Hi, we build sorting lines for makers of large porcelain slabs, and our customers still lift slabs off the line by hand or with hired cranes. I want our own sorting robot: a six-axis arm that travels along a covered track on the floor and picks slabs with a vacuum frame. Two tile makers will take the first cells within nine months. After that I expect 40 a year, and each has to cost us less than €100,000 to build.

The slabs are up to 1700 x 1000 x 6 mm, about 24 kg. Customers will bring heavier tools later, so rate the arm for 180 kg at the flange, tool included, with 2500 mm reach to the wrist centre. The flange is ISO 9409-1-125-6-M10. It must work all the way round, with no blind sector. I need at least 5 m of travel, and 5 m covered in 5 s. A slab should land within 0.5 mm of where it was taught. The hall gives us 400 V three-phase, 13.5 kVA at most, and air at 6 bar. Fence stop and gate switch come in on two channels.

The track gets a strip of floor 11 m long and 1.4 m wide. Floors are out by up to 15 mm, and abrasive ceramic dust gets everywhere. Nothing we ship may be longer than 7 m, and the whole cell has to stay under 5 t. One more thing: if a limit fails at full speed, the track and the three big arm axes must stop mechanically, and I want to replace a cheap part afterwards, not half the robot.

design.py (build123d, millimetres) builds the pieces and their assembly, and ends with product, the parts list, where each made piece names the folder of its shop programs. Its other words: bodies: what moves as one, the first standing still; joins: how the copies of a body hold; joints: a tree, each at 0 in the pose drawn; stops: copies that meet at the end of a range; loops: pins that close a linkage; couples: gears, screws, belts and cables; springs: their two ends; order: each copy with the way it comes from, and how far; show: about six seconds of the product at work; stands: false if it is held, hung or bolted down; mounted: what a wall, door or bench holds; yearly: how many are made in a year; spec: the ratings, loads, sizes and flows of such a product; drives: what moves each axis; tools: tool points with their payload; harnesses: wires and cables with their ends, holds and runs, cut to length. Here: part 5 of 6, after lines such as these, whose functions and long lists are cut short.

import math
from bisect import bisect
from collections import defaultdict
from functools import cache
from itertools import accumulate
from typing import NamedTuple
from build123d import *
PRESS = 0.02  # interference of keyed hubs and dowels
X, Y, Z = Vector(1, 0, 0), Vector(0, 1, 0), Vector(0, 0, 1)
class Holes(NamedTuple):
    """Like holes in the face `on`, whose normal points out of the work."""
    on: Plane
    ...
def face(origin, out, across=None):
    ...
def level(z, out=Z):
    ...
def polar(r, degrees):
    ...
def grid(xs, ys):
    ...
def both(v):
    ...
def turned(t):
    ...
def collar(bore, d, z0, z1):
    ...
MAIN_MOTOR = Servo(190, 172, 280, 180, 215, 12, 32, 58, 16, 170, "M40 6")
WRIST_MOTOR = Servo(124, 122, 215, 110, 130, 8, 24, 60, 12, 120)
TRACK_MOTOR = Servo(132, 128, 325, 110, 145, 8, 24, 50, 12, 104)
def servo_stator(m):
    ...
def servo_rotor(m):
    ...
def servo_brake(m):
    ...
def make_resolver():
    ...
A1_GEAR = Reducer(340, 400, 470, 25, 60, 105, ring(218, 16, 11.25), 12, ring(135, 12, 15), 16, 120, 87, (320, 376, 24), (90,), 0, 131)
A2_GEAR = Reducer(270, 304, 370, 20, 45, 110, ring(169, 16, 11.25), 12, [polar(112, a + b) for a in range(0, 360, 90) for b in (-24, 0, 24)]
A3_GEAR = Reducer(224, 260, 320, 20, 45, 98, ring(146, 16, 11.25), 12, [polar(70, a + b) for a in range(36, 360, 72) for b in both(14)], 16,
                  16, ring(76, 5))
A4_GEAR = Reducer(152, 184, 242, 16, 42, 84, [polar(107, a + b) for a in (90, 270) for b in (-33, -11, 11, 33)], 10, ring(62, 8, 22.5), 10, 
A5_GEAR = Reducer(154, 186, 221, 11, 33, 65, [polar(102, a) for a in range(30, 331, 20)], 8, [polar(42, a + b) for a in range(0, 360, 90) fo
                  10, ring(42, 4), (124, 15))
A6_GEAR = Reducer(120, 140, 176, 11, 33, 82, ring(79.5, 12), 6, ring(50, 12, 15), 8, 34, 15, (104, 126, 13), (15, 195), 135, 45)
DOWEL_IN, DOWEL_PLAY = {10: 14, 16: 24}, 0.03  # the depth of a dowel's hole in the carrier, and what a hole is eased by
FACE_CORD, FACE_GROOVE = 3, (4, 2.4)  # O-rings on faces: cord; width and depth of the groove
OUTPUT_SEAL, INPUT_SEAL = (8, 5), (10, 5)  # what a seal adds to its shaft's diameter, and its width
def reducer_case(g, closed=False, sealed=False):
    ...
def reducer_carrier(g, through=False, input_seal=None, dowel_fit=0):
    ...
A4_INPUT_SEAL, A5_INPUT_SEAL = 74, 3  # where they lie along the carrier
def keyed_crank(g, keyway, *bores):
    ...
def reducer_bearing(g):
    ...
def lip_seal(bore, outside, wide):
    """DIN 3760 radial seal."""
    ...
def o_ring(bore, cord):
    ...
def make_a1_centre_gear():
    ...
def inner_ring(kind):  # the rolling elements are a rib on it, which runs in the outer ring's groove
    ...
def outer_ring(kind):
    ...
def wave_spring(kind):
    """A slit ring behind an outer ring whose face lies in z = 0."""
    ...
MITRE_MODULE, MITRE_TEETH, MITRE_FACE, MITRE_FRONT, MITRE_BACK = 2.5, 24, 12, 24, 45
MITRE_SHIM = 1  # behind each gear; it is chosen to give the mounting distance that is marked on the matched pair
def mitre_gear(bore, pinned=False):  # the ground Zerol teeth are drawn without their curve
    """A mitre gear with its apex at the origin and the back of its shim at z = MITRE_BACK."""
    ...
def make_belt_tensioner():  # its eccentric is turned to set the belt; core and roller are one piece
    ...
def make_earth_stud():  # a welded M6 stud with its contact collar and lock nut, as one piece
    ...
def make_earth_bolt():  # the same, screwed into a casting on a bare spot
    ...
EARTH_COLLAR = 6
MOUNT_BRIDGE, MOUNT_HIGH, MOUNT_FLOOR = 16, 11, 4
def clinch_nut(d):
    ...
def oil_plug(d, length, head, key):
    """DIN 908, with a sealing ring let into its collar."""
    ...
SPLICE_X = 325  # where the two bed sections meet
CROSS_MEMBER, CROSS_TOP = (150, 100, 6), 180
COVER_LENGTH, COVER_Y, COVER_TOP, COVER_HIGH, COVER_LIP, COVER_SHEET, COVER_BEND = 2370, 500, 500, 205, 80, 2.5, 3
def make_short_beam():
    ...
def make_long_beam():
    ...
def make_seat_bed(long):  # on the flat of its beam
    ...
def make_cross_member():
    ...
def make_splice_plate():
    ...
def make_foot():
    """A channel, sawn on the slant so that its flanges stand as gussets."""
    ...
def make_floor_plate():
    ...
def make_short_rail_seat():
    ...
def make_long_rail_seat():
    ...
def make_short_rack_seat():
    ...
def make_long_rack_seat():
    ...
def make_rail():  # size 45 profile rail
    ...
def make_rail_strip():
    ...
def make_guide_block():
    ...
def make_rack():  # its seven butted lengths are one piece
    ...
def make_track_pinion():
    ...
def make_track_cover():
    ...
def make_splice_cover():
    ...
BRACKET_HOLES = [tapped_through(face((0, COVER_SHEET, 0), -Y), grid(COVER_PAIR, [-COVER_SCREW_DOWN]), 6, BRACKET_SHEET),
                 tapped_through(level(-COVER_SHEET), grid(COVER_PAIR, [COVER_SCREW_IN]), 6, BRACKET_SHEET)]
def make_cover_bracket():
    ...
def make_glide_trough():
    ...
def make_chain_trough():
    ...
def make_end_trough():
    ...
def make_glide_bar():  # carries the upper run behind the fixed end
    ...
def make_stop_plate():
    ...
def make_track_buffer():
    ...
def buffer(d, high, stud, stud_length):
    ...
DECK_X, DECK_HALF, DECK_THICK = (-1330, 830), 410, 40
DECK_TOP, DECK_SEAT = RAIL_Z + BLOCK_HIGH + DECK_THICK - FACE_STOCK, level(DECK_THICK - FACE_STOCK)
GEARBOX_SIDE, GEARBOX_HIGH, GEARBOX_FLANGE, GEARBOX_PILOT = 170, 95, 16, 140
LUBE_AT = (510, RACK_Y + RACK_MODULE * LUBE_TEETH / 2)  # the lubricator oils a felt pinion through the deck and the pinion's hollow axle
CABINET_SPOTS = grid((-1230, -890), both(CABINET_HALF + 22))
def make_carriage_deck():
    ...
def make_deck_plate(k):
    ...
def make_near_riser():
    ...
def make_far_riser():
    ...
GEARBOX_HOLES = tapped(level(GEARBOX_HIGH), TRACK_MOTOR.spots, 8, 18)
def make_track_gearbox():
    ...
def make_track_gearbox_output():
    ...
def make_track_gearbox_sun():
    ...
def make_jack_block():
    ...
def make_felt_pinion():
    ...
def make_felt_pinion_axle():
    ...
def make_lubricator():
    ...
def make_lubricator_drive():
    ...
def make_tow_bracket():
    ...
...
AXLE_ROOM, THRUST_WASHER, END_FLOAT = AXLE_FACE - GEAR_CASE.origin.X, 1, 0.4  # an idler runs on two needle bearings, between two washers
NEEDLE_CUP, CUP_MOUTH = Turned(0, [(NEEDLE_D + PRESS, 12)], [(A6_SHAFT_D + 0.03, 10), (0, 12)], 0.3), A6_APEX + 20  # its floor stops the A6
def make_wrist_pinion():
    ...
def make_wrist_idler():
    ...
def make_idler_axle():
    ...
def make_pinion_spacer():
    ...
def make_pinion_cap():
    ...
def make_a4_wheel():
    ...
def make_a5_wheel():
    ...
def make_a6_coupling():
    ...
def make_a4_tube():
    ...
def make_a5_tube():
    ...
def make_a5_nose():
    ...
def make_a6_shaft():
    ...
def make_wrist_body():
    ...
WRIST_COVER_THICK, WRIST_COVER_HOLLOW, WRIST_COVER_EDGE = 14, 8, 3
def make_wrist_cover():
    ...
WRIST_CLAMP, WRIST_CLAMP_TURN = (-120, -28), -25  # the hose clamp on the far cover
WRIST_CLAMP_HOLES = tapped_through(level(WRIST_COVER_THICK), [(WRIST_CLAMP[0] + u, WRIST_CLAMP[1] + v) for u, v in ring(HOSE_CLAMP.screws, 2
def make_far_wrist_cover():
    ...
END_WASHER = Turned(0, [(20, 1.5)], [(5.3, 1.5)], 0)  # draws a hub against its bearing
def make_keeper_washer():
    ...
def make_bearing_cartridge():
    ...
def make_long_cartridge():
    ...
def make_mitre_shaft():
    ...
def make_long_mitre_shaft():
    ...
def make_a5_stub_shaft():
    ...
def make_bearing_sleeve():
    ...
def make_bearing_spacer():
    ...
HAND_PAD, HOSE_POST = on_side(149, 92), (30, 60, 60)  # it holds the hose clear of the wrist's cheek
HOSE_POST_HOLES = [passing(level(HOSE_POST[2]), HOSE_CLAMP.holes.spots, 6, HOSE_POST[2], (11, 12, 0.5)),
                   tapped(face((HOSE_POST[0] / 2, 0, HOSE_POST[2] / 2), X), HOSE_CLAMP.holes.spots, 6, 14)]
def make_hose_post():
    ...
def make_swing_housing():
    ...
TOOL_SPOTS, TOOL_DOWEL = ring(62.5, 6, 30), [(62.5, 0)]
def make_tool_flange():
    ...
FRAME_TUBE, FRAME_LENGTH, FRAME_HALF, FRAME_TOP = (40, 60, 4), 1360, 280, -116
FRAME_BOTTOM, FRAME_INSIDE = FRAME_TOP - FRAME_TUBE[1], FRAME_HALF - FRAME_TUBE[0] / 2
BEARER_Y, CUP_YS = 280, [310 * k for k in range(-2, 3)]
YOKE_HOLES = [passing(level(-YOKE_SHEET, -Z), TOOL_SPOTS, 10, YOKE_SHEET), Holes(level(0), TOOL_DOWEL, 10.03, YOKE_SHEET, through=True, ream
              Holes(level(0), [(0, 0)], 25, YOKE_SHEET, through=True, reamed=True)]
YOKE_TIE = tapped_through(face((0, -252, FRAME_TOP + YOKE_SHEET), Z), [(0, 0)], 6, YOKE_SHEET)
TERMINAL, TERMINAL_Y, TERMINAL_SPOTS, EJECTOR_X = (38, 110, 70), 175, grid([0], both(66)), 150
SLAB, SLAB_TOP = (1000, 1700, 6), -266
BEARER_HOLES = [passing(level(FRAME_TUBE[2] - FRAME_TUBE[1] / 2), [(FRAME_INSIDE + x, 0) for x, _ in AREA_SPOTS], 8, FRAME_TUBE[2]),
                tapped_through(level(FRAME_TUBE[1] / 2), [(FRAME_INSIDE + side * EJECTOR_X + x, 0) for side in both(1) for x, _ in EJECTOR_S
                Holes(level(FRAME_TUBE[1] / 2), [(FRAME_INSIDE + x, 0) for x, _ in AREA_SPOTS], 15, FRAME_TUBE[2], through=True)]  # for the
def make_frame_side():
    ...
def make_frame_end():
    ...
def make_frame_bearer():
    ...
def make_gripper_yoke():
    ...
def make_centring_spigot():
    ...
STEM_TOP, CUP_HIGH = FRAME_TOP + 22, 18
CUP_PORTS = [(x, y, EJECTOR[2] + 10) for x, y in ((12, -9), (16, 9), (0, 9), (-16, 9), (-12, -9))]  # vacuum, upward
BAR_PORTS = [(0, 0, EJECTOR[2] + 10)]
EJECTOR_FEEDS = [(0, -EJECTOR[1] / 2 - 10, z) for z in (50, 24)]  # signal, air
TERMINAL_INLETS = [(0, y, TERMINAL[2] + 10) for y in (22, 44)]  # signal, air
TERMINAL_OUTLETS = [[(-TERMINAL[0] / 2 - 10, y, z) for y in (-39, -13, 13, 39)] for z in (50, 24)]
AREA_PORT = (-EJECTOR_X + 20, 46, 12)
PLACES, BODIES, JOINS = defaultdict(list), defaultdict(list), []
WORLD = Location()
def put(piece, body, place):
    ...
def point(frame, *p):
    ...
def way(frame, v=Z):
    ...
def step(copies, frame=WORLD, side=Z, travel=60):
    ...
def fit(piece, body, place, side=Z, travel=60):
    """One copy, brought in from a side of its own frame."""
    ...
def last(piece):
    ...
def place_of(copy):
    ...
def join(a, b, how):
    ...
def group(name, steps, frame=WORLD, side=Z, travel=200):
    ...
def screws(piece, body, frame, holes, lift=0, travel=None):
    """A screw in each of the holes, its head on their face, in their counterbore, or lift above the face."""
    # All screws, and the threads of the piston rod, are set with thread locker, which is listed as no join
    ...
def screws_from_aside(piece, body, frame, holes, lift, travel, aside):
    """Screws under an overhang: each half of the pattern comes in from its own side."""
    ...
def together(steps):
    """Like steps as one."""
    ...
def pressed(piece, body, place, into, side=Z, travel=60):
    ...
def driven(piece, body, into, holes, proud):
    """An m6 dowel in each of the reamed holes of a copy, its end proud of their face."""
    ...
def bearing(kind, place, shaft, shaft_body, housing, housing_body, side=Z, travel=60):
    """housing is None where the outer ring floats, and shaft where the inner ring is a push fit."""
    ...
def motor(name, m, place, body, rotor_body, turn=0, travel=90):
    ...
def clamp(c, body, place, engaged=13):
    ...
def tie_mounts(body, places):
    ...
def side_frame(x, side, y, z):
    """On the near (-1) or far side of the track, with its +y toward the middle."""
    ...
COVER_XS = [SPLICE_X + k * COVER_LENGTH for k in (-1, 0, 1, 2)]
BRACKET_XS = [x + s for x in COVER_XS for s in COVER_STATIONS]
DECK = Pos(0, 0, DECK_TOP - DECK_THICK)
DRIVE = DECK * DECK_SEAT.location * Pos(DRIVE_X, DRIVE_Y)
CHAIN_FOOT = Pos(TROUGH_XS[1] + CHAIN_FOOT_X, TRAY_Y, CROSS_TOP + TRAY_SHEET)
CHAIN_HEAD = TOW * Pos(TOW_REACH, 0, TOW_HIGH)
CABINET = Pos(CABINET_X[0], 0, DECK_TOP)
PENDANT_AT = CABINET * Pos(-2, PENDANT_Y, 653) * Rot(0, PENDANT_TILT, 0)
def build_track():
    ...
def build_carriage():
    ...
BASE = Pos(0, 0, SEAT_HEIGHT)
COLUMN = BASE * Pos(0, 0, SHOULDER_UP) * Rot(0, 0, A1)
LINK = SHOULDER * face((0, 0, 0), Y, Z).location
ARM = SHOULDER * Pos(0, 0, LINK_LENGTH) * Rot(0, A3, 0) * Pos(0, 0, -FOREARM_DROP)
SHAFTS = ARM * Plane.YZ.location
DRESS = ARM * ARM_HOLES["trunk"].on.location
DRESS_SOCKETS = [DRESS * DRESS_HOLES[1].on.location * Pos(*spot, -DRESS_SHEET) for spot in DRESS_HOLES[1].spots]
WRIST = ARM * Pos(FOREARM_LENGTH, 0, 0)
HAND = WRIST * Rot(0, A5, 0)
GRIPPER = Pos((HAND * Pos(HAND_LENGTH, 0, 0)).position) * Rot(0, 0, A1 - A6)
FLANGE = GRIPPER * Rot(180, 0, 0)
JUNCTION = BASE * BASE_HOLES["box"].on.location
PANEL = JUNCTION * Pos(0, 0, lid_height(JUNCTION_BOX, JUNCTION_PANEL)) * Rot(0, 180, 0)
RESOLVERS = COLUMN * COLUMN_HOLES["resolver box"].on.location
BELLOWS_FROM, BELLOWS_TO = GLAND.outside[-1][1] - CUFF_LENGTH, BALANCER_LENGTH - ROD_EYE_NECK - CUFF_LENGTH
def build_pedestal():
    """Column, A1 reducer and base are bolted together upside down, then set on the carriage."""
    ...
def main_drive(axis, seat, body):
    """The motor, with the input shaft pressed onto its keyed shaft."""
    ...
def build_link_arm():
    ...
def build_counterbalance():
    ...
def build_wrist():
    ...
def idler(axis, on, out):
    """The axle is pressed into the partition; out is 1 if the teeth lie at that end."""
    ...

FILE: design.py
def gear_case():
    """The wheels take their bearings on the bench, and go into the warmed housing from the rear; the motor plate closes the case."""
    plate, along = ARM * GEAR_CASE.location, lambda x, out=Z: SHAFTS * level(x, out).location
    floating = along(GEAR_CASE.origin.X - PLATE_BEARING)
    inner = [fit("A5 wheel", "A5 tube", SHAFTS), bearing("61910", along(A4_WHEEL_AT), "A5 wheel-1", "A5 tube", "A4 wheel-1", "A4 tube", travel=110),
             bearing("61909", along(NOSE_BEARING), "A5 wheel-1", "A5 tube", None, "A4 tube", travel=80), bearing("61910", floating, "A5 wheel-1", "A5 tube", None, "arm", -Z)]
    wheels = [fit("A4 wheel", "A4 tube", SHAFTS), pressed("Seal 40x55", "A4 tube", along(A4_WHEEL.inside[2][1], -Z), "A4 wheel-1"),
              bearing("61913", along(A4_BEARING_FLOOR, -Z), "A4 wheel-1", "A4 tube", "Arm housing-1", "arm", -Z, 120), *group("A5 wheel", inner, SHAFTS, -Z, 110)]
    lid = [fit("Motor plate", "arm", plate), pressed("Seal 50x65", "arm", along(HUB_START), "Motor plate-1"),
           fit("Wave spring 72", "arm", floating), fit("Gear case O ring", "arm", plate * Pos(0, 0, FACE_GROOVE[1] / 2), -Z)]
    return [pressed("Seal 60x75", "arm", along(PARTITION_BOSS[1] - 1, -Z), "Arm housing-1", travel=120), *idler("A4", AXLE_FACES[0], 1), *group("wrist wheels", wheels, plate), *idler("A5", AXLE_FACES[1], -1),
            driven("Dowel 10x30", "arm", "Arm housing-1", ARM_HOLES["plate dowels"], 14), *group("motor plate", lid, plate),
            screws("Screw M8x35", "arm", plate, MOTOR_PLATE_HOLES["screws"]), screws("Oil plug M16", "arm", plate, MOTOR_PLATE_HOLES["oil"], travel=20)]


def build_arm():
    seat, post, half = ARM * on_a3(A3_MOTOR_Y, 1).location, HAND * HAND_PAD.location, 180 / WRIST_PINION_TEETH
    housing = [fit("Arm housing", "arm", ARM), pressed("Seal 40x55", "arm", ARM * on_a3(A3_FACE + 7, -1).location, "Arm housing-1"), driven("Dowel 6x36", "arm", "Arm housing-1", ARM_HOLES["index"], 24),
               driven("Hardened dowel 16x50", "arm", "Arm housing-1", ARM_HOLES["A3 dowels"], DOWEL_IN[A3_GEAR.dowel] - 2)]
    steps = [*group("arm housing", housing, ARM, Y), screws("Screw M16x45", "arm", ARM, ARM_HOLES["A3 carrier"], travel=280), *gear_case(), *group("wrist", build_wrist(), ARM, X, 900),
             *screws_from_aside("Screw M10x45", "arm", ARM, ARM_HOLES["A4 case"], A4_GEAR.seat - A4_GEAR.gap, 146, 120),
             *main_drive("A3", seat, "arm"), screws("Screw M12x35", "arm", ARM, ARM_HOLES["A3 motor"], MAIN_MOTOR.plate, 320)]
    for axis, on, x, out in (("A4", ARM_MOTOR_FACES[0], A4_WHEEL_AT + WHEEL_WIDE, -1), ("A5", ARM_MOTOR_FACES[1], A5_WHEEL_AT, 1)):
        rotor, at = f"{axis} rotor", lambda x, out=1: ARM * face((x, 0, on.origin.Z), X * out).location * Rot(0, 0, -out * half)
        steps.append(fit("Motor O ring", "arm", at(ARM_REAR + PILOT_RING[1] / 2), -Z))
        steps += group(f"{axis} motor", [motor("Wrist motor", WRIST_MOTOR, ARM * on.location, "arm", rotor, half), fit("Pinion spacer", rotor, at(HUB_START)),
                                         pressed("Wrist pinion", rotor, at(x, out), last("Wrist motor rotor"), Z * out), fit("Pinion cap", rotor, at(A5_WHEEL_AT + PINION_LENGTH)),
                                         screws("Screw M8x25", rotor, at(A5_WHEEL_AT + PINION_LENGTH), PINION_CAP_HOLE)], ARM, -X)
    steps += group("A6 motor", [motor("Wrist motor", WRIST_MOTOR, ARM * ARM_MOTOR_FACES[2].location, "arm", "A6 shaft"), pressed("A6 coupling", "A6 shaft", SHAFTS, last("Wrist motor rotor"))], ARM, -X)
    join("Bell mouth-1", "Hose clamp-3", "clamp")
    bracket = [fit("Dress bracket", "arm", DRESS)]
    for piece, at in zip(("Valve coupling", "Air bulkhead"), DRESS_SOCKETS):
        bracket += [fit(piece, "arm", at, -Z), fit("Lock nut M16", "arm", at * Pos(0, 0, DRESS_SHEET))]
    return steps + [screws("Screw M8x25", "arm", ARM * GEAR_CASE.location, MOTOR_PLATE_HOLES["motors"], WRIST_MOTOR.plate, 240),
                    *group("dress bracket", bracket, DRESS), *clamp(TRUNK_CLAMP, "arm", DRESS * Pos(0, 0, DRESS_SHEET) * Rot(0, 0, 90), 20 + DRESS_SHEET), *clamp(HOSE_CLAMP, "arm", ARM * ARM_HOLES["hose"].on.location),
                    *tie_mounts("arm", [ARM * ARM_TIE.location]),
                    *clamp(HOSE_CLAMP, "wrist", place_of("Far wrist cover-1") * Pos(*WRIST_CLAMP, WRIST_COVER_THICK) * Rot(0, 0, WRIST_CLAMP_TURN), WRIST_CLAMP_HOLES.depth + 2),
                    fit("Hose post", "hand", post), screws("Screw M6x60", "hand", post, HOSE_POST_HOLES[0]), *clamp(HOSE_CLAMP, "hand", post * HOSE_POST_HOLES[1].on.location),
                    fit("Bell mouth", "hand", place_of("Hose clamp-3") * face((0, 0, HOSE_CLAMP.axis), X).location, travel=20)]


def clinched(d, box, body, places):
    steps = [fit(f"Clinch nut M{d}", body, at, travel=20) for at in places]
    for s in steps:
        join(s["put"][0], box, "press")
    return steps


def lid_nuts(frame, box, lid):
    return [frame * h.on.location * Pos(*spot, -box.sheet) * Rot(180, 0, 0) for h in lid_screws(box, lid, False) for spot in h.spots]


def earth_stud(on, body, place):
    welding = fit("Earth stud", body, place, travel=20)
    join(last("Earth stud"), on, "weld")
    return welding


def build_boxes():
    drums = [fit("Front drum", "carriage", BASE, X, 400), fit("Rear drum", "carriage", BASE, -X, 500)]
    drums += [screws("Button screw M8x16", "carriage", BASE, h) for middle in (0, 180) for h in drum_holes(middle)]
    junction = [fit("Junction box", "carriage", JUNCTION), *clinched(5, "Junction box-1", "carriage", lid_nuts(JUNCTION, JUNCTION_BOX, JUNCTION_PANEL)),
                *clinched(6, "Junction box-1", "carriage", [JUNCTION * JUNCTION_TIE.on.location * Pos(0, 0, -JUNCTION_BOX.sheet) * Rot(180, 0, 0)]),
                earth_stud("Junction box-1", "carriage", JUNCTION * face((-200, -JUNCTION_BOX.wide / 2, 80), -Y, Z).location),
                *[earth_stud("Junction box-1", "carriage", JUNCTION * Pos(*spot, JUNCTION_BOX.sheet) * Rot(0, 0, turn)) for spot, turn in zip(BOX_STUDS, (-90, 180))]]
    steps = [*drums, *group("junction box", junction, JUNCTION, travel=140), screws("Button screw M8x16", "carriage", BASE, BASE_HOLES["box"], JUNCTION_BOX.sheet, 150),
              fit("Earth bolt", "carriage", JUNCTION * Pos(*BASE_HOLES["earth"].spots[0]) * Rot(0, 0, 180), travel=150), *tie_mounts("carriage", [JUNCTION * JUNCTION_TIE.on.location])]
    socket = PANEL * Pos(0, -PANEL_SOCKET_DOWN, 0)
    panel = [fit("Junction panel", "carriage", PANEL),
             *[earth_stud("Junction panel-1", "carriage", PANEL * Pos(*spot, JUNCTION_PANEL.sheet) * Rot(0, 0, turn)) for spot, turn in zip(PANEL_STUDS, (180, 90))],
             step([put(f"Motor {part}", "carriage", socket) for part in ("socket", "insert", "hood")], socket, -Z),
             screws("Screw M5x12", "carriage", socket, MOTOR_SOCKET_SCREWS, travel=150), together([fit("Nut M5", "carriage", socket * Pos(*spot, JUNCTION_PANEL.sheet)) for spot in MOTOR_SOCKET_SCREWS.spots])]
    for (x, d), piece in zip(PANEL_SOCKETS.values(), ("Data socket", "Valve socket", "Air bulkhead")):
        panel += [fit(piece, "carriage", socket * Pos(x, 0, 0), -Z), fit(f"Lock nut M{d}", "carriage", socket * Pos(x, 0, JUNCTION_PANEL.sheet))]
    closing = group("junction panel", panel, JUNCTION, travel=80) + [screws("Button screw M5x8", "carriage", PANEL, h) for h in lid_screws(JUNCTION_BOX, JUNCTION_PANEL, True)]
    box = [fit("Resolver box", "column", RESOLVERS), together([fit("Standoff", "column", RESOLVERS * Pos(*spot)) for spot in BOARD_SPOTS]),
           *clinched(5, "Resolver box-1", "column", lid_nuts(RESOLVERS, RESOLVER_BOX, RESOLVER_LID)),
           fit("Resolver board", "column", RESOLVERS * Pos(0, 0, BOARD_UP), travel=100), screws("Screw M3x6", "column", RESOLVERS, Holes(level(BOARD_UP + BOARD[2]), BOARD_SPOTS, 3, 0), travel=100),
           fit("Grommet", "column", RESOLVERS * face((-RESOLVER_BOX.long / 2, 0, RESOLVER_ENTRY[1]), -X).location)]
    for name in box[1]["put"]:
        join(name, "Resolver box-1", "press")
    lid = RESOLVERS * Pos(0, 0, lid_height(RESOLVER_BOX, RESOLVER_LID)) * Rot(0, 180, 0)
    return steps + [*group("resolver box", box, RESOLVERS), screws("Button screw M6x12", "column", COLUMN, COLUMN_HOLES["resolver box"], RESOLVER_BOX.sheet, 110), fit("Resolver box lid", "column", lid, -Z),
                    *[screws("Button screw M5x8", "column", lid, h) for h in lid_screws(RESOLVER_BOX, RESOLVER_LID, True)], *closing]


EJECTORS = [GRIPPER * Rot(0, 0, turn) * Pos(x, BEARER_Y, FRAME_TOP) for turn in (0, 180) for x in both(EJECTOR_X)]
EJECTOR_KINDS = ("Bar ejector", "Cup ejector")  # a foam bar that stands open takes no vacuum from the cups
TERMINAL_AT = GRIPPER * Pos(FRAME_HALF, TERMINAL_Y, FRAME_TOP)

CUPS = grid(both(FRAME_HALF), CUP_YS)


def build_gripper():
    middle = GRIPPER * Pos(0, 0, (FRAME_TOP + FRAME_BOTTOM) / 2)
    sides = [put("Frame side", "flange", middle * Pos(x, -FRAME_LENGTH / 2, 0) * Rot(0, 0, 90)) for x in both(FRAME_HALF)]
    ends = [put("Frame end", "flange", middle * Pos(-FRAME_INSIDE, y, 0)) for y in both((FRAME_LENGTH - FRAME_TUBE[0]) / 2)]
    bearers = [middle * Pos(-FRAME_INSIDE, y, 0) for y in both(BEARER_Y)]
    across = ends + [put("Frame bearer", "flange", at) for at in bearers]
    steps = [step(sides[0]), step(across, GRIPPER, X), step(sides[1], GRIPPER, X), fit("Gripper yoke", "flange", GRIPPER)]
    for a, b in grid(across, sides) + grid(["Gripper yoke-1"], across[2:]):
        join(a, b, "weld")
    for (x, tube), out in grid(list(zip(both(FRAME_HALF), sides)), both(1)):
        steps.append(fit("Tube plug", "flange", middle * Pos(x, out * FRAME_LENGTH / 2, 0) * Rot(0, 0, -90 * out), -X))
        join(last("Tube plug"), tube, "press")
    steps += [together([fit("Cup stem", "flange", GRIPPER * Pos(*cup), -Z, 100) for cup in CUPS]), together([fit("Thin nut M16", "flange", GRIPPER * Pos(*cup, FRAME_TOP)) for cup in CUPS]),
              together([fit("Suction cup", "flange", GRIPPER * Pos(*cup, SLAB_TOP), -Z) for cup in CUPS]),
              together([fit("Area gripper", "flange", GRIPPER * Rot(0, 0, turn) * Pos(0, BEARER_Y, FRAME_BOTTOM), -Z, 120) for turn in (0, 180)]),
              together([screws("Screw M8x16", "flange", at, BEARER_HOLES[0], travel=80) for at in bearers]), together([fit(piece, "flange", at) for piece, at in zip(EJECTOR_KINDS * 2, EJECTORS)]),
              together([screws("Screw M4x12", "flange", at, BEARER_HOLES[1], 8, 110) for at in bearers]), fit("Valve terminal", "flange", TERMINAL_AT),
              screws("Screw M4x12", "flange", TERMINAL_AT, Holes(level(8), TERMINAL_SPOTS, 4, 0), travel=110),
              fit("Centring spigot", "flange", GRIPPER), *tie_mounts("flange", [GRIPPER * YOKE_TIE.on.location])]
    dowel = fit("Dowel 10x18", "flange", FLANGE * Pos(*TOOL_DOWEL[0], -9))
    join("Dowel 10x18-1", "Tool flange-1", "press")
    join("Centring spigot-1", "Gripper yoke-1", "press")
    return [dowel, *group("gripper", steps, FLANGE), screws("Screw M10x25", "flange", GRIPPER, YOKE_HOLES[0]), fit("Slab", "flange", GRIPPER * Pos(0, 0, SLAB_TOP), -Z)]


def build_cabinet_and_covers():
    cabinet = [put(name, "carriage", CABINET) for name in ("Controller", "Controller door", "Door handle strip")] + [put("Pendant", "carriage", PENDANT_AT)]
    steps = [step(cabinet, travel=300), screws("Screw M10x25", "carriage", DECK, Holes(level(DECK_THICK + 6), CABINET_SPOTS, 10, 0)),
             motor("Track motor", TRACK_MOTOR, DRIVE * Pos(0, 0, GEARBOX_HIGH), "carriage", "track rotor"), screws("Screw M8x25", "carriage", DRIVE, GEARBOX_HOLES, TRACK_MOTOR.plate, 360),
             step([put(piece, "carriage", Pos(*LUBE_AT, DECK_TOP)) for piece in ("Lubricator", "Lubricator drive")])]
    for side in both(1):
        steps += [fit("Splice cover" if x == SPLICE_X else "Track cover", "bed", side_frame(x, side, COVER_Y, COVER_TOP), -Y, 120) for x in COVER_XS]
        steps += [together([screws("Button screw M6x10", "bed", side_frame(x, side, COVER_Y, COVER_TOP), holes, COVER_SHEET) for x in BRACKET_XS]) for holes in BRACKET_HOLES]
    return steps


ORDER = build_track() + build_carriage() + build_pedestal() + build_link_arm() + build_counterbalance() + build_arm() + build_gripper() + build_boxes() + build_cabinet_and_covers()


# ================================================================ wiring
# Rails: 400 V three-phase, 25 A, from the hall through the energy chain to the controller's main switch and fuses (Supply); its 600 V link feeds seven amplifiers.
#        24 V, 20 A, in the controller, with a 2 A electronic fuse on each output: brakes 1 A each, resolver board 0.5 A (Data cable), gripper 0.5 A (Valve cable). Air at 6 bar comes through the chain.
# Safety: the fence's stop buttons and its gate switch, each on two channels, the acknowledge button and the stop output to the line reach the safety circuit through the chain (Supply),
#         as does the line's fieldbus. The pendant, with stop button and enabling switch, has a 10 m lead (Pendant cable). The safety circuit cuts amplifiers and brakes.
# Motors A1 to A3 (17 A rms at rated torque) and A4 to A6 (7.5 A) with their brakes: amplifiers 1 to 6 and their brake outputs, Motor cable, Robot cable set.
# Track motor (14 A), its brake and its resolver: amplifier 7, Track drive.
# Resolvers and winding sensors A1 to A6: J1 to J6 of the resolver board, Robot cable set; the board reports on J7 over RS-485.
# Earth: the hall's PE reaches the controller through Supply and each motor through its cable; Deck earth, Base earth and Bed earth bond carriage, junction box and bed.
#        In the box, Connector earth, Panel earth and Casting earth bond the motor connector's frames, the panel and the base to it.
# Ejectors: the valve terminal, on the CAN bus, drives each suction valve (SUCK) and blow-off valve (BLOW), which lets the slab go, and reads each vacuum switch (HELD).
DATA_NETS = ("+24V", "GND", "BUS_A", "BUS_B")
VALVE_NETS = ("SCREEN", "+24V_TOOL", "0V_TOOL", "CAN_H", "CAN_L")  # M12 pins 1 to 5, as in CiA 303-1
SAFETY_NETS = [f"{loop}_{wire}" for loop in ("STOP_A", "STOP_B", "GATE_A", "GATE_B", "ACKNOWLEDGE", "LINE_STOP") for wire in ("OUT", "BACK")]
MOTOR_PINS = {"M23 6": "126345", "M40 6": "123456"}  # of U, V, W, PE, brake + and brake -; the M40 insert is lettered in this order
POWER_CONTACTS = {"amps": 40, "mm2": 6}  # of the motor connector's six power modules, pins 1 to 24; the brakes have their own module, pins 25 to 36
COLOURS = ("brown", "white", "green", "yellow", "grey", "pink", "blue", "red", "black", "violet", "orange", "turquoise")
TRUNK, TOOL_LINE = "conduit 40", "conduit 20"


def resolver_nets(axis):
    return "EXC_P", "EXC_N", f"SIN{axis}", "MID", f"COS{axis}", "MID", f"TEMP{axis}", "GND"


def ejector_nets(number):
    return "+24V_TOOL", f"BLOW{number}", "0V_TOOL", f"HELD{number}", f"SUCK{number}"


def end(copy, by, frame, at, out, **more):
    return {"on": copy, "by": by, "at": point(frame, *at), "out": way(frame, out), **more}


def spot(frame, at, along=X, **held):
    return {**held, "at": point(frame, *at), "along": way(frame, Vector(along).normalized())}


def clamped(copy, height):
    return spot(place_of(copy), (0, 0, height), by=copy)


def tied(number, bundle):
    return spot(place_of(f"Tie mount-{number}"), (MOUNT_BRIDGE, 0, MOUNT_HIGH + bundle / 2), tie=f"Tie mount-{number}")


def led(frame, *points):
    return [point(frame, *p) for p in points]


def run(cover, *via, **more):
    return {"via": list(via), "cover": cover, **more}


def signal_cable(start, finish, nets, size=0.25, amps=0.1, first=(1, 1)):
    return {"kind": f"{len(nets)}x{size} screened robot cable", "from": start, "to": finish, "cores": [[net, str(k + first[0]), str(k + first[1]), COLOURS[k], amps] for k, net in enumerate(nets)]}


def motor_cable(axis, start, m, size, amps, pins=MOTOR_PINS["M23 6"]):
    cores = [(f"{phase}{axis}", colour, amps) for phase, colour in zip("UVW", ("brown", "black", "grey"))]
    cores += [("PE", "green-yellow", 0), (f"BRAKE{axis}+", "red 0.5 mm2", 1), (f"BRAKE{axis}-", "blue 0.5 mm2", 1)]
    return {"kind": f"6x{size} screened robot cable 600 V, for torsion to 360 degrees a metre", "d": {1.5: 8.6, 2.5: 10.5, 6: 14}[size], "from": start, "to": f"motor {axis}",
            "cores": [[net, str(a), b, colour, load] for a, b, (net, colour, load) in zip(pins, MOTOR_PINS[m.plug], cores)]}


def hose(start, finish, d=8):
    return {"kind": f"blue PU hose {d}x{d - 2}", "d": d, "from": start, "to": finish}


def lead(name, a, b, cable, *via):
    return {"name": name, "ends": {"a": a, "b": b}, "runs": [["a", *via, "b"]], "cables": [cable]}


def motor_ends(axis, copy, m, **more):
    power, signal = m.sockets
    return {f"motor {axis}": end(copy, m.plug, place_of(copy), power, X, keyed=f"coded insert {axis}", **more),
            f"resolver {axis}": end(copy, "M17 8", place_of(copy), signal, X, keyed=f"coded insert {axis}", **more)}


def panel_end(key, copy, by, inside, **more):
    return end(copy, by, PANEL, (PANEL_SOCKETS[key][0], -PANEL_SOCKET_DOWN, JUNCTION_PANEL.sheet + 12 if inside else -16), Z if inside else -Z, **more)


def cabinet_end(key, by, **more):
    return end("Controller-1", by, CABINET, (CABINET_DEEP + 14, *CABINET_SOCKETS[key]), X, **more)


def dress_ends(z, out):
    return {name: end(copy, by, place_of(copy), (0, 0, z), out) for name, copy, by in (("dress", "Valve coupling-1", "M12 5"), ("dress air", "Air bulkhead-1", "fitting"))}


def robot_cable_set():
    ends = {"motors": end("Motor socket-1", "heavy-duty 36", PANEL, (0, -PANEL_SOCKET_DOWN, INSERT_BACK), Z, drawn="Motor insert-1", fitted_in_place=True, after="@junction panel", **POWER_CONTACTS),
            "data": panel_end("data", "Data socket-1", "solder", True, fitted_in_place=True, pitch=2.5),
            "valves": panel_end("valves", "Valve socket-1", "solder", True, fitted_in_place=True, pitch=2), "air": panel_end("air", "Air bulkhead-2", "fitting", True),
            **dress_ends(-16, -Z), **{f"J{k}": {"board": "Resolver board-1", "ref": f"J{k}", "keyed": "numbered sleeve and length of lead"} for k in range(1, 8)}}
    cables = [signal_cable("data", "J7", DATA_NETS, amps=0.5), signal_cable("valves", "dress", VALVE_NETS, 0.34, 0.5), hose("air", "dress air", 10)]
    for axis in range(1, 7):
        ends |= motor_ends(axis, f"Main motor-{axis}", MAIN_MOTOR) if axis < 4 else motor_ends(axis, f"Wrist motor-{axis - 3}", WRIST_MOTOR)
        cables += [motor_cable(axis, "motors", *((MAIN_MOTOR, 6, 17) if axis < 4 else (WRIST_MOTOR, 1.5, 7.5)), [*range(4 * axis - 3, 4 * axis + 1), 23 + 2 * axis, 24 + 2 * axis]),
                   signal_cable(f"J{axis}", f"resolver {axis}", resolver_nets(axis), 0.14)]
    holds = {"base": tied(8, 38), "sill": tied(5, 38), "column fork": spot(COLUMN, (-70, 320, -200), (-1, 0.1, -0.6)),
             "box fork": spot(RESOLVERS, (-RESOLVER_BOX.long / 2 + 1, 0, RESOLVER_ENTRY[1]), by="Grommet-1"),
             **{name: clamped(f"Trunk clamp-{k}", TRUNK_CLAMP.axis) for k, name in enumerate(("guard", "far lid", "near lid", "elbow", "arm"), 1)},
             "arm fork": spot(ARM, (325, 90, 210), Y), "rear": tied(6, 22), "dress fork": spot(ARM, (115, 75, 264), (-0.2, -1, 0))}
    runs = [*[[name, length, "base"] for name, length in (("motors", 115), ("data", 165), ("valves", 165), ("air", 180))],
            # The cables pass A1 loose, side by side; 560 mm of them lie along the axis and are twisted by 330 degrees a metre at most
            ["base", 1400, *led(BASE, (-205, 0, 90), (-165, 0, -20), (-85, 0, -85), (-8, 0, -20), (0, 0, 200), (0, 0, 370)), *led(COLUMN, (0, 0, -130), (0, 45, -65), (-8, 110, -110)), "sill"],
            run("braid", "sill", 170, "column fork"),
            ["column fork", 400, *led(COLUMN, (-190, 330, -200), (-190, 300, -100)), "motor 1"], ["column fork", 455, *led(COLUMN, (-200, 340, -190), (-190, 290, -60)), "resolver 1"],
            ["sill", 390, *led(COLUMN, (-10, 290, -90), (40, 260, -10)), "motor 2"], ["column fork", 370, *led(COLUMN, (20, 310, -120), (90, 270, -20)), "resolver 2"],
            run("sleeve", "column fork", 145, "box fork"), *[["box fork", length, f"J{k}"] for k, length in enumerate((102, 135, 175, 102, 135, 175, 63), 1)],
            run(TRUNK, "column fork", 200, "far lid"), run(TRUNK, "far lid", 450, "guard"), run(TRUNK, "guard", 538, *led(COLUMN, (-250, -305, -275), (-80, -335, -275)), "near lid"),
            run(TRUNK, "near lid", 1630, *led(COLUMN, (200, -308, -268), (320, -288, -195)), *led(LINK, (-70, 65, -280), (70, 60, -285), (300, 20, -295), (700, 10, -295)), "elbow"),
            # this one has the slack for the whole range of A3
            run(TRUNK, "elbow", 1045, *led(LINK, (1155, 25, -320), (1205, 95, -385), (1270, 185, -375), (1310, 290, -230)), "arm"), run(TRUNK, "arm", 93, "arm fork"),
            ["arm fork", 395, *led(ARM, (310, 240, 150)), "motor 3"], ["arm fork", 445, *led(ARM, (320, 270, 160)), "resolver 3"],
            run("braid", "arm fork", 585, *led(ARM, (240, 190, 205), (40, 165, 195)), "rear"),
            *[["rear", (280, 420, 325)[axis - 4] + more, *led(ARM, (x, y, 40 + 0.7 * on.origin.Z)), f"{kind} {axis}"]
              for axis, on in enumerate(ARM_MOTOR_FACES, 4) for kind, x, y, more in (("motor", -310, 225, 0), ("resolver", -345, 215, 25))],
            run("braid", "arm fork", 350, *led(ARM, (300, 160, 250), (200, 180, 268)), "dress fork"), ["dress fork", 150, "dress"], ["dress fork", 160, "dress air"]]
    return {"name": "Robot cable set", "after": "Resolver board-1", "ends": ends, "holds": holds, "runs": runs, "cables": cables}


def wrist_dress():
    """A wearing part: it unplugs at the forearm's bracket and at the valve terminal, and comes out of three split clamps."""
    ends = {**dress_ends(14, Z), **{name: end("Valve terminal-1", by, TERMINAL_AT, port, Z) for name, by, port in zip(("tool", "tool air"), ("M12 5", "fitting"), TERMINAL_INLETS)}}
    holds = {"fork": spot(ARM, (420, 0, 238), (1, 0, -0.6)), **{name: clamped(f"Hose clamp-{k}", HOSE_CLAMP.axis) for k, name in enumerate(("forearm", "wrist", "hand"), 1)},
             "yoke": tied(7, 18), "tool fork": spot(TERMINAL_AT, (-10, -45, TERMINAL[2] + 105), (0.1, 1, 0.3))}
    runs = [["dress", 110, "fork"], ["dress air", 150, "fork"], run(TOOL_LINE, "fork", 170, "forearm"),
            run(TOOL_LINE, "forearm", 1260, *led(ARM, (700, 20, 175), (860, 170, 300), (850, 360, 380), (740, 370, 220), (760, 230, 40)), "wrist"),  # a loop for each wrist axis
            run(TOOL_LINE, "wrist", 1100, *led(WRIST, (30, 180, 150), (260, 160, 260), (410, 110, 130), (320, 110, -70)), "hand"),
            run("blue spiral", "hand", 1260, *led(GRIPPER, (-210, 170, 30), (-420, 130, 10), (-430, -95, 0), (-230, -220, -30)), "yoke"),
            run("blue spiral", "yoke", 580, *led(GRIPPER, (110, -215, -40), (200, -90, -30), (250, 40, 20)), "tool fork"),
            ["tool fork", 100, "tool"], ["tool fork", 145, "tool air"]]
    return {"name": "Wrist dress", "after": "@gripper", "ends": ends, "holds": holds, "runs": runs, "cables": [signal_cable("dress", "tool", VALVE_NETS, 0.34, 0.5), hose("dress air", "tool air", 10)]}


def chain_lines(start, mains, air, safety, fieldbus):
    cores = [[net, str(k + 1), str(k + 1), colour, 20 * (k < 3)] for k, (net, colour) in enumerate((("L1", "brown"), ("L2", "black"), ("L3", "grey"), ("PE", "green-yellow")))]
    return [{"kind": "4x6 chain cable 600 V", "d": 14, "from": start, "to": mains, "cores": cores}, hose(start, air, 10), signal_cable(start, safety, SAFETY_NETS, 0.5, first=(5, 5 if safety == mains else 1)),
            {"kind": "ready-made Cat5e chain cable", "d": 7, "from": start, "to": fieldbus}]


def pendant_cable():
    """10 m long, so that the pendant is carried out of the arm's reach; it is stowed in turns on the cabinet's far wall."""
    (x, z), r, wall = REEL_AT, REEL[0] / 2 + 8, PENDANT_SOCKET[1]
    turns = [(x + u, wall + 10 * k / 16, z + v) for k in range(16 * REEL_TURNS - 3) for u, v in [polar(r, 180 - 22.5 * k)]]
    way_round = led(CABINET, (x - 50, wall, PENDANT_SOCKET[2]), (x - r, wall, PENDANT_SOCKET[2] + 80), *turns, (-20, 290, z - r), (-75, 240, z - r + 12), (-105, 185, z - r + 45))
    return {"name": "Pendant cable", "runs": [["a", 10000, *way_round, "b"]],
            "ends": {"a": end("Controller-1", "M17 12", CABINET, PENDANT_SOCKET, -X), "b": end("Pendant-1", "lead", PENDANT_AT, (-PENDANT[0] / 2, 0, -PENDANT[2]), -Z)},
            "cables": [{"kind": "ready-made pendant cable", "d": 9, "from": "a", "to": "b", "amps": 1}]}


def ring_on(copy):
    return end(copy, "ring M6", place_of(copy), (0, 0, EARTH_COLLAR), X, row=way(place_of(copy)))


def bond(name, a, b, *via, size=10, **more):
    return {"name": name, "ends": {"a": a, "b": b}, "runs": [["a", *via, "b"]], "wires": [["PE", "a.1", "b.1", f"{size} mm2 green-yellow"]], **more}


def junction_earths():
    frames = end("Motor insert-1", "ferrule", place_of("Motor insert-1"), (*INSERT_EARTH, INSERT_BACK), Z)
    return [bond("Connector earth", frames, ring_on("Earth stud-6"), 135, *led(PANEL, (60, 42, 30)), size=6, after="Motor insert-1"),
            bond("Panel earth", ring_on("Earth stud-4"), ring_on("Earth stud-7"), 230, *led(JUNCTION, (-180, -30, 35), (-180, 30, 90)), size=6, after="Earth bolt-1"),
            bond("Casting earth", ring_on("Earth stud-5"), ring_on("Earth bolt-1"), 110, *led(JUNCTION, (120, 0, 16)), size=6, after="Earth bolt-1")]


def track_cables():
    feed = {"name": "Hall feed", "ends": {"hall": {"by": "open", "at": point(CHAIN_FOOT, 0, 600, 14 - CROSS_TOP), "out": [0, -1, 0]},
                                          "foot": end("Chain end-1", "lead", CHAIN_FOOT, (0, 0, 0), -Z)},
            "runs": [run("sleeve", "hall", 690, *led(CHAIN_FOOT, (0, 300, -166), (0, 130, -160)), "foot")], "cables": chain_lines("hall", *["foot"] * 4)}
    supply = {"name": "Supply", "after": "Dowel 20x50-1", "holds": {"front": tied(2, 28), "rear": tied(4, 28)},
              "ends": {"head": end("Chain end-2", "lead", CHAIN_HEAD, (-25, 0, 33), -X), "air": panel_end("air", "Air bulkhead-2", "fitting", False, after="Track motor-1"),
                       **{key: cabinet_end(key, by, after="Track motor-1") for key, by in (("mains", "M40 4"), ("safety", "M23 12"), ("fieldbus", "M12 8"))}},
              "runs": [run("sleeve", "head", 590, *led(CHAIN_HEAD, (-220, -25, 25)), "front"), run("sleeve", "front", 790, "rear"), ["rear", 300, "mains"], ["rear", 305, "safety"],
                       ["rear", 325, "fieldbus"], ["rear", 400, *led(WORLD, (-560, 100, 520), (-530, 95, 650)), "air"]], "cables": chain_lines("head", "mains", "air", "safety", "fieldbus")}
    drive = {"name": "Track drive", "ends": {**motor_ends(7, "Track motor-1", TRACK_MOTOR, exit=[0.3, 0.3, -0.9]), "power": cabinet_end("track power", "M23 6"), "signal": cabinet_end("track resolver", "M17 8")},
             "holds": {"front": tied(1, 16), "rear": tied(3, 16)},
             "runs": [["motor 7", 650, *led(DRIVE, (150, 60, 215), (70, 125, 190), (-80, 130, 150)), "front"], ["resolver 7", 675, *led(DRIVE, (125, 70, 280), (50, 120, 205), (-80, 120, 160)), "front"],
                      run("sleeve", "front", 790, "rear"), ["rear", 305, "power"], ["rear", 325, "signal"]],
             "cables": [motor_cable(7, "power", TRACK_MOTOR, 2.5, 14), signal_cable("signal", "resolver 7", resolver_nets(7), 0.14)]}
    hood = end("Motor socket-1", "heavy-duty 36", PANEL * Pos(0, -PANEL_SOCKET_DOWN) * HOOD_GLAND.location, (0, 0, 0), Z, drawn="Motor hood-1", **POWER_CONTACTS)
    return [feed, supply, drive, bond("Deck earth", cabinet_end("deck earth", "ferrule"), ring_on("Earth stud-2"), 210),
            bond("Base earth", cabinet_end("base earth", "ferrule"), ring_on("Earth stud-3"), 450),
            bond("Bed earth", {"by": "open", "at": [20, -760, 4], "out": [0, 1, 0]}, ring_on("Earth stud-1"), 690, *led(WORLD, (20, -600, 35), (20, -400, 25), (20, -270, 50), (45, -225, 150)),
                 after="@short bed section"),
            lead("Motor cable", cabinet_end("motors", "heavy-duty 36", row=[0, 0, 1], **POWER_CONTACTS), hood, {"kind": "ready-made motor cable 600 V, with a PE core between the frames", "d": 28, "from": "a", "to": "b", "amps": 20}, 235),
            lead("Data cable", cabinet_end("data", "M17 4"), panel_end("data", "Data socket-1", "M17 4", False), signal_cable("a", "b", DATA_NETS, amps=0.5), 330),
            lead("Valve cable", cabinet_end("valves", "M12 5"), panel_end("valves", "Valve socket-1", "M12 5", False), signal_cable("a", "b", VALVE_NETS, 0.34, 0.5), 350),
            pendant_cable()]


def gripper_hoses():
    hoses = []
    for n, turn in enumerate((1, -1), 1):
        bar_at, cups_at = EJECTORS[2 * n - 2:2 * n]
        cups = [(turn * side * FRAME_HALF, turn * CUP_YS[k]) for side, k in ((1, 2), (1, 3), (1, 4), (-1, 4), (-1, 3))]
        ways = [(end(f"Cup ejector-{n}", "fitting", cups_at, port, Z), end(f"Cup stem-{CUPS.index(cup) + 1}", "fitting", GRIPPER, (*cup, STEM_TOP), Z)) for port, cup in zip(CUP_PORTS, cups)]
        ways.append((end(f"Bar ejector-{n}", "fitting", bar_at, BAR_PORTS[0], Z), end(f"Area gripper-{n}", "fitting", place_of(f"Area gripper-{n}"), AREA_PORT, Z)))
        for (a, b), length in zip(ways, (380, 225, 435, 600, 500, 250)):
            crown = [(u + v) / 2 for u, v in zip(a["at"][:2], b["at"][:2])] + [GRIPPER.position.Z + 10]
            hoses.append(lead(f"Vacuum hose {len(hoses) + 1}", a, b, hose("a", "b"), length, crown))
    for k, at in enumerate(EJECTORS):
        outlet = (3, 1, 0, 2)[k]
        for row, (name, by, cable) in enumerate((("Ejector cable", "M12 5", signal_cable("a", "b", ejector_nets(k + 1))), ("Air hose", "fitting", hose("a", "b")))):
            hoses.append(lead(f"{name} {k + 1}", end("Valve terminal-1", by, TERMINAL_AT, TERMINAL_OUTLETS[row][outlet], -X, keyed="numbered sleeve"),
                              end(f"{EJECTOR_KINDS[k % 2]}-{k // 2 + 1}", by, at, EJECTOR_FEEDS[row], -Y, keyed="numbered sleeve"), cable, ((520, 88, 400, 610), (570, 155, 450, 660))[row][k],
                              *led(GRIPPER, (130, 150, -85), (0, 115, -85), (-120, 130, -85)) * (k == 0)))
    return hoses


HARNESSES = [robot_cable_set(), wrist_dress(), *junction_earths(), *track_cables(), *gripper_hoses()]


def copies(piece, shape):
    return [place * shape for place in PLACES[piece]]


if __name__ == "__main__":
    assembly = Compound(children=[
        *copies("Short beam", make_short_beam()),  # Short beam
        *copies("Long beam", make_long_beam()),  # Long beam
        *copies("Cross member", make_cross_member()),  # Cross member
        *copies("Splice plate", make_splice_plate()),  # Splice plate
        *copies("Foot", make_foot()),  # Foot
        *copies("Floor plate", make_floor_plate()),  # Floor plate
        *copies("Short rail seat", make_short_rail_seat()),  # Short rail seat
        *copies("Long rail seat", make_long_rail_seat()),  # Long rail seat
        *copies("Short rack seat", make_short_rack_seat()),  # Short rack seat
        *copies("Long rack seat", make_long_rack_seat()),  # Long rack seat
        *copies("Cover bracket", make_cover_bracket()),  # Cover bracket
        *copies("Stop plate", make_stop_plate()),  # Stop plate
        *copies("Track cover", make_track_cover()),  # Track cover
        *copies("Splice cover", make_splice_cover()),  # Splice cover
        *copies("Frame side", make_frame_side()),  # Frame side
        *copies("Frame end", make_frame_end()),  # Frame end
        *copies("Frame bearer", make_frame_bearer()),  # Frame bearer
        *copies("Gripper yoke", make_gripper_yoke()),  # Gripper yoke
        *copies("Glide trough", make_glide_trough()),  # Glide trough
        *copies("Chain trough", make_chain_trough()),  # Chain trough
        *copies("End trough", make_end_trough()),  # End trough
        *copies("Track pinion", make_track_pinion()),  # Track pinion
        *copies("Carriage deck", make_carriage_deck()),  # Carriage deck
        *copies("Cabinet deck plate", make_deck_plate(0)),  # Cabinet deck plate
        *copies("Rear deck plate", make_deck_plate(1)),  # Rear deck plate
        *copies("Middle deck plate", make_deck_plate(2)),  # Middle deck plate
        *copies("Front deck plate", make_deck_plate(3)),  # Front deck plate
        *copies("Near riser", make_near_riser()),  # Near riser
        *copies("Far riser", make_far_riser()),  # Far riser
        *copies("Jack block", make_jack_block()),  # Jack block
        *copies("Tow bracket", make_tow_bracket()),  # Tow bracket
        *copies("Front drum", make_front_drum()),  # Front drum
        *copies("Rear drum", make_rear_drum()),  # Rear drum
        *copies("Conduit guard", make_conduit_guard()),  # Conduit guard
        *copies("Dress bracket", make_dress_bracket()),  # Dress bracket
        *copies("Resolver box", make_resolver_box()),  # Resolver box
        *copies("Resolver box lid", make_resolver_box_lid()),  # Resolver box lid
        *copies("Base", make_base()),  # Base
        *copies("Column", make_column()),  # Column
        *copies("Link arm", make_link_arm()),  # Link arm
        *copies("Swing housing", make_swing_housing()),  # Swing housing
        *copies("Arm housing", make_arm_housing()),  # Arm housing
        *copies("Motor plate", make_motor_plate()),  # Motor plate
        *copies("Wrist body", make_wrist_body()),  # Wrist body
        *copies("Wrist cover", make_wrist_cover()),  # Wrist cover
        *copies("Far wrist cover", make_far_wrist_cover()),  # Far wrist cover
        *copies("Hose post", make_hose_post()),  # Hose post
        *copies("Drum lid", make_drum_lid()),  # Drum lid
        *copies("Junction box", make_junction_box()),  # Junction box
        *copies("Junction panel", make_junction_panel()),  # Junction panel
        *copies("Guard tube", make_guard_tube()),  # Guard tube
        *copies("Stop housing", make_stop_housing()),  # Stop housing
        *copies("Stop slider", make_stop_slider()),  # Stop slider
        *copies("Crush tube", make_crush_tube(CRUSH_TUBE)),  # Crush tube
        *copies("Shoulder buffer", make_crush_tube(SHOULDER_BUFFER)),  # Shoulder buffer
        *copies("Arm buffer", make_crush_tube(ARM_BUFFER)),  # Arm buffer
        *copies("Resolver board", make_resolver_board()),  # Resolver board
        *copies("A1 pinion", make_a1_pinion()),  # A1 pinion
        *copies("Wrist pinion", make_wrist_pinion()),  # Wrist pinion
        *copies("Wrist idler", make_wrist_idler()),  # Wrist idler
        *copies("Idler axle", make_idler_axle()),  # Idler axle
        *copies("Pinion spacer", make_pinion_spacer()),  # Pinion spacer
        *copies("Pinion cap", make_pinion_cap()),  # Pinion cap
        *copies("A4 wheel", make_a4_wheel()),  # A4 wheel
        *copies("A5 wheel", make_a5_wheel()),  # A5 wheel
        *copies("A2 input shaft", make_a2_input_shaft()),  # A2 input shaft
        *copies("A3 input shaft", make_a3_input_shaft()),  # A3 input shaft
        *copies("A6 coupling", make_a6_coupling()),  # A6 coupling
        *copies("Mitre shaft", make_mitre_shaft()),  # Mitre shaft
        *copies("Long mitre shaft", make_long_mitre_shaft()),  # Long mitre shaft
        *copies("A5 stub shaft", make_a5_stub_shaft()),  # A5 stub shaft
        *copies("Tool flange", make_tool_flange()),  # Tool flange
        *copies("Pivot pin", make_pivot_pin()),  # Pivot pin
        *copies("Crank pin", make_crank_pin()),  # Crank pin
        *copies("A4 tube", make_a4_tube()),  # A4 tube
        *copies("A5 tube", make_a5_tube()),  # A5 tube
        *copies("A5 nose", make_a5_nose()),  # A5 nose
        *copies("A6 shaft", make_a6_shaft()),  # A6 shaft
        *copies("Bearing cartridge", make_bearing_cartridge()),  # Bearing cartridge
        *copies("Long cartridge", make_long_cartridge()),  # Long cartridge
        *copies("Bearing sleeve", make_bearing_sleeve()),  # Bearing sleeve
        *copies("Bearing spacer", make_bearing_spacer()),  # Bearing spacer
        *copies("Crank spacer", make_crank_spacer()),  # Crank spacer
        *copies("Centring spigot", make_centring_spigot()),  # Centring spigot
        *copies("Cylinder eye", make_cylinder_eye()),  # Cylinder eye
        *copies("Cylinder barrel", make_cylinder_barrel()),  # Cylinder barrel
        *copies("Cylinder head", make_cylinder_head()),  # Cylinder head
        *copies("Pivot cap", make_pivot_cap()),  # Pivot cap
        *copies("Rod gland", make_rod_gland()),  # Rod gland
        *copies("Rod eye", make_rod_eye()),  # Rod eye
        *copies("Piston", make_piston()),  # Piston
        *copies("Piston rod", make_piston_rod()),  # Piston rod
        *copies("Rail", make_rail()),  # Rail
        *copies("Rail strip", make_rail_strip()),  # Rail strip
        *copies("Short seat bed", make_seat_bed(False)),  # Short seat bed
        *copies("Long seat bed", make_seat_bed(True)),  # Long seat bed
        *copies("Rack", make_rack()),  # Rack
        *copies("Guide block", make_guide_block()),  # Guide block
        *copies("Track buffer", make_track_buffer()),  # Track buffer
        *copies("Stop pad", make_stop_pad()),  # Stop pad
        *copies("Wrist buffer", buffer(*WRIST_BUFFER, 6, 9)),  # Wrist buffer
        *copies("Chain end", make_chain_end()),  # Chain end

        *copies("Glide bar", make_glide_bar()),  # Glide bar
        *copies("Upper chain run", chain_run(upper_chain_line())),  # Upper chain run
        *copies("Lower chain run", chain_run(lower_chain_line())),  # Lower chain run
        *copies("Track gearbox", make_track_gearbox()),  # Track gearbox
        *copies("Track gearbox output", make_track_gearbox_output()),  # Track gearbox output
        *copies("Track gearbox sun", make_track_gearbox_sun()),  # Track gearbox sun
        *copies("Felt pinion axle", make_felt_pinion_axle()),  # Felt pinion axle
        *copies("Felt pinion", make_felt_pinion()),  # Felt pinion
        *copies("Lubricator", make_lubricator()),  # Lubricator
        *copies("Lubricator drive", make_lubricator_drive()),  # Lubricator drive
        *copies("Main motor", servo_stator(MAIN_MOTOR)),  # Main motor
        *copies("Main motor rotor", servo_rotor(MAIN_MOTOR)),  # Main motor rotor
        *copies("Main motor brake", servo_brake(MAIN_MOTOR)),  # Main motor brake
        *copies("Main motor resolver", make_resolver()),  # Main motor resolver
        *copies("Wrist motor", servo_stator(WRIST_MOTOR)),  # Wrist motor
        *copies("Wrist motor rotor", servo_rotor(WRIST_MOTOR)),  # Wrist motor rotor
        *copies("Wrist motor brake", servo_brake(WRIST_MOTOR)),  # Wrist motor brake
        *copies("Wrist motor resolver", make_resolver()),  # Wrist motor resolver
        *copies("Track motor", servo_stator(TRACK_MOTOR)),  # Track motor
        *copies("Track motor rotor", servo_rotor(TRACK_MOTOR)),  # Track motor rotor
        *copies("Track motor brake", servo_brake(TRACK_MOTOR)),  # Track motor brake
        *copies("Track motor resolver", make_resolver()),  # Track motor resolver
        *copies("A1 reducer case", reducer_case(A1_GEAR)),  # A1 reducer case
        *copies("A1 reducer carrier", reducer_carrier(A1_GEAR)),  # A1 reducer carrier
        *copies("A1 reducer centre gear", make_a1_centre_gear()),  # A1 reducer centre gear
        *copies("A1 main bearing", reducer_bearing(A1_GEAR)),  # A1 main bearing
        *copies("A1 output seal", lip_seal(A1_GEAR.carrier, A1_GEAR.carrier + 8, 5)),  # A1 output seal
        *copies("A1 carrier O ring", o_ring(A1_GEAR.face_ring, FACE_CORD)),  # A1 carrier O ring
        *copies("A1 case O ring", o_ring(A1_GEAR.case - 3.6, 2)),  # A1 case O ring
        *copies("A2 reducer case", reducer_case(A2_GEAR, True)),  # A2 reducer case
        *copies("A2 reducer carrier", reducer_carrier(A2_GEAR)),  # A2 reducer carrier
        *copies("A2 reducer crank", splined_crank(A2_GEAR, A2_FACE - A2_MOTOR_Y - A2_SPLINE)),  # A2 reducer crank
        *copies("A2 main bearing", reducer_bearing(A2_GEAR)),  # A2 main bearing
        *copies("A2 output seal", lip_seal(A2_GEAR.carrier, A2_GEAR.carrier + 8, 5)),  # A2 output seal
        *copies("A2 carrier O ring", o_ring(A2_GEAR.face_ring, FACE_CORD)),  # A2 carrier O ring
        *copies("A2 case O ring", o_ring(A2_GEAR.case - 3.6, 2)),  # A2 case O ring
        *copies("A3 reducer case", reducer_case(A3_GEAR, True)),  # A3 reducer case
        *copies("A3 reducer carrier", reducer_carrier(A3_GEAR, dowel_fit=DOWEL_PLAY)),  # A3 reducer carrier
        *copies("A3 reducer crank", splined_crank(A3_GEAR, A3_FACE - A3_MOTOR_Y - A3_SPLINE)),  # A3 reducer crank
        *copies("A3 main bearing", reducer_bearing(A3_GEAR)),  # A3 main bearing
        *copies("A3 output seal", lip_seal(A3_GEAR.carrier, A3_GEAR.carrier + 8, 5)),  # A3 output seal
        *copies("A3 carrier O ring", o_ring(A3_GEAR.face_ring, FACE_CORD)),  # A3 carrier O ring
        *copies("A3 case O ring", o_ring(A3_GEAR.case - 3.6, 2)),  # A3 case O ring
        *copies("A4 reducer case", reducer_case(A4_GEAR, sealed=True)),  # A4 reducer case
        *copies("A4 reducer carrier", reducer_carrier(A4_GEAR, True, A4_INPUT_SEAL)),  # A4 reducer carrier
        *copies("A4 reducer crank", keyed_crank(A4_GEAR, (30, A4_GEAR.length), (37, 5.05), (32, 30), (A4_GEAR.bore - PRESS, A4_GEAR.end))),  # A4 reducer crank
        *copies("A4 main bearing", reducer_bearing(A4_GEAR)),  # A4 main bearing
        *copies("A4 output seal", lip_seal(A4_GEAR.carrier, A4_GEAR.carrier + 8, 5)),  # A4 output seal
        *copies("A4 input seal", lip_seal(A4_GEAR.crank, A4_GEAR.crank + INPUT_SEAL[0], INPUT_SEAL[1])),  # A4 input seal
        *copies("A4 bore seal", lip_seal(A5_TUBE_D, 37, 4)),  # A4 bore seal
        *copies("A4 carrier O ring", o_ring(A4_GEAR.face_ring, FACE_CORD)),  # A4 carrier O ring
        *copies("A4 case O ring", o_ring(A4_GEAR.case - 3.6, 2)),  # A4 case O ring
        *copies("A5 reducer case", reducer_case(A5_GEAR)),  # A5 reducer case
        *copies("A5 reducer carrier", reducer_carrier(A5_GEAR, input_seal=A5_INPUT_SEAL)),  # A5 reducer carrier
        *copies("A5 reducer crank", keyed_crank(A5_GEAR, (0, 56), (A5_GEAR.bore + SOCKET_PLAY, 58), (0, A5_GEAR.end))),  # A5 reducer crank
        *copies("A5 main bearing", reducer_bearing(A5_GEAR)),  # A5 main bearing
        *copies("A5 output seal", lip_seal(A5_GEAR.carrier, A5_GEAR.carrier + 8, 5)),  # A5 output seal
        *copies("A5 input seal", lip_seal(A5_GEAR.crank, A5_GEAR.crank + INPUT_SEAL[0], INPUT_SEAL[1])),  # A5 input seal
        *copies("A5 carrier O ring", o_ring(A5_GEAR.face_ring, FACE_CORD)),  # A5 carrier O ring
        *copies("A5 case O ring", o_ring(A5_GEAR.case - 3.6, 2)),  # A5 case O ring
        *copies("A6 reducer case", reducer_case(A6_GEAR)),  # A6 reducer case
        *copies("A6 reducer carrier", reducer_carrier(A6_GEAR)),  # A6 reducer carrier
        *copies("A6 reducer crank", keyed_crank(A6_GEAR, (0, A6_GEAR.length), (A6_GEAR.bore + SOCKET_PLAY, A6_GEAR.end))),  # A6 reducer crank
        *copies("A6 main bearing", reducer_bearing(A6_GEAR)),  # A6 main bearing
        *copies("A6 output seal", lip_seal(A6_GEAR.carrier, A6_GEAR.carrier + 8, 5)),  # A6 output seal
        *copies("A6 carrier O ring", o_ring(A6_GEAR.face_ring, FACE_CORD)),  # A6 carrier O ring
        *copies("A6 case O ring", o_ring(A6_GEAR.case - 3.6, 2)),  # A6 case O ring
        *copies("Bearing 6004 inner", inner_ring("6004")),  # Bearing 6004 inner
        *copies("Bearing 6004 outer", outer_ring("6004")),  # Bearing 6004 outer
        *copies("Bearing 6004 2RS inner", inner_ring("6004")),  # Bearing 6004 2RS inner
        *copies("Bearing 6004 2RS outer", outer_ring("6004")),  # Bearing 6004 2RS outer
        *copies("Bearing 6005 inner", inner_ring("6005")),  # Bearing 6005 inner
        *copies("Bearing 6005 outer", outer_ring("6005")),  # Bearing 6005 outer
        *copies("Bearing 61909 inner", inner_ring("61909")),  # Bearing 61909 inner
        *copies("Bearing 61909 outer", outer_ring("61909")),  # Bearing 61909 outer
        *copies("Bearing 61910 inner", inner_ring("61910")),  # Bearing 61910 inner
        *copies("Bearing 61910 outer", outer_ring("61910")),  # Bearing 61910 outer
        *copies("Bearing 61913 inner", inner_ring("61913")),  # Bearing 61913 inner
        *copies("Bearing 61913 outer", outer_ring("61913")),  # Bearing 61913 outer
        *copies("Bearing 61820 inner", inner_ring("61820")),  # Bearing 61820 inner
        *copies("Bearing 61820 outer", outer_ring("61820")),  # Bearing 61820 outer
        *copies("Bearing 22205 inner", inner_ring("22205")),  # Bearing 22205 inner
        *copies("Bearing 22205 outer", outer_ring("22205")),  # Bearing 22205 outer
        *copies("Bearing 22208 inner", inner_ring("22208")),  # Bearing 22208 inner
        *copies("Bearing 22208 outer", outer_ring("22208")),  # Bearing 22208 outer
        *copies("Needle bearing", collar(A6_SHAFT_D + 0.03, NEEDLE_D + PRESS, 0, NEEDLE_WIDE)),  # Needle bearing
        *copies("Idler bearing", collar(AXLE_D + 0.03, NEEDLE_D + PRESS, 0, NEEDLE_WIDE)),  # Idler bearing
        *copies("Needle cup", turned(NEEDLE_CUP)),  # Needle cup
        *copies("Thrust bearing", collar(A6_SHAFT_D + 0.03, 28, 0.05, THRUST_WIDE)),  # Thrust bearing
        *copies("Thrust washer", collar(AXLE_D + 0.1, 28, 0, THRUST_WASHER)),  # Thrust washer
        *copies("Wave spring 42", wave_spring("6004")),  # Wave spring 42
        *copies("Wave spring 47", wave_spring("6005")),  # Wave spring 47
        *copies("Wave spring 72", wave_spring("61910")),  # Wave spring 72
        *copies("Seal 85x100", lip_seal(85, 100, 9)),  # Seal 85x100
        *copies("Seal 50x72", lip_seal(50, 72, 8)),  # Seal 50x72
        *copies("Seal 40x55", lip_seal(40, 55, 7)),  # Seal 40x55
        *copies("Seal 60x75", lip_seal(60, 75, 8)),  # Seal 60x75
        *copies("Seal 50x65", lip_seal(50, 65, 7)),  # Seal 50x65
        *copies("Seal 25x35", lip_seal(25, 35, 7)),  # Seal 25x35
        *copies("Seal 15x21", lip_seal(15, 21, 3)),  # Seal 15x21
        *copies("Rod seal", lip_seal(ROD_D, 38, 8)),  # Rod seal
        *copies("Piston seal", make_piston_seal()),  # Piston seal
        *copies("Piston O ring", o_ring(PISTON_GROOVE[0] - 0.6, 3.5)),  # Piston O ring
        *copies("Guide ring", make_guide_ring()),  # Guide ring
        *copies("Rod O ring", o_ring(17.5, 2.5)),  # Rod O ring
        *copies("Barrel O ring", o_ring(58, 3)),  # Barrel O ring
        *copies("Bonded seal M12", collar(12, 18, 0, BONDED_SEAL)),  # Bonded seal M12
        *copies("Bonded seal M18", collar(18, 26, 0, BONDED_SEAL)),  # Bonded seal M18
        *copies("Accumulator", make_accumulator()),  # Accumulator
        *copies("Pressure gauge", make_gauge()),  # Pressure gauge
        *copies("Fill valve", make_fill_valve()),  # Fill valve
        *copies("Breather", make_breather()),  # Breather
        *copies("Bellows", make_bellows(BELLOWS_TO - BELLOWS_FROM)),  # Bellows
        *copies("Bellows cuff", make_bellows_cuff()),  # Bellows cuff
        *copies("Bellows clip", make_bellows_clip()),  # Bellows clip
        *copies("Oil plug M10", oil_plug(10, 8, 14, 5)),  # Oil plug M10
        *copies("Oil plug M12", oil_plug(12, 10, 17, 6)),  # Oil plug M12
        *copies("Oil plug M16", oil_plug(16, 12, 21, 8)),  # Oil plug M16
        *copies("Mitre gear", mitre_gear(15)),  # Mitre gear
        *copies("Tube mitre gear", mitre_gear(24.96)),  # Tube mitre gear
        *copies("Pinned mitre gear", mitre_gear(15, True)),  # Pinned mitre gear
        *copies("Shim 15x22", collar(15.1, 22, MITRE_BACK - MITRE_SHIM, MITRE_BACK)),  # Shim 15x22
        *copies("Shim 25x35", collar(25.1, 35, MITRE_BACK - MITRE_SHIM, MITRE_BACK)),  # Shim 25x35
        *copies("End washer", turned(END_WASHER)),  # End washer
        *copies("Keeper washer", make_keeper_washer()),  # Keeper washer
        *copies("Belt tensioner", make_belt_tensioner()),  # Belt tensioner
        *copies("Guard tube O ring", o_ring(85, FACE_CORD)),  # Guard tube O ring
        *copies("Gear case O ring", make_gear_case_o_ring()),  # Gear case O ring
        *copies("Motor O ring", o_ring(WRIST_MOTOR.pilot, 2)),  # Motor O ring
        *copies("Cartridge O ring", o_ring(64.4, 2)),  # Cartridge O ring
        *copies("Earth stud", make_earth_stud()),  # Earth stud
        *copies("Earth bolt", make_earth_bolt()),  # Earth bolt
        *copies("Clinch nut M5", clinch_nut(5)),  # Clinch nut M5
        *copies("Clinch nut M6", clinch_nut(6)),  # Clinch nut M6
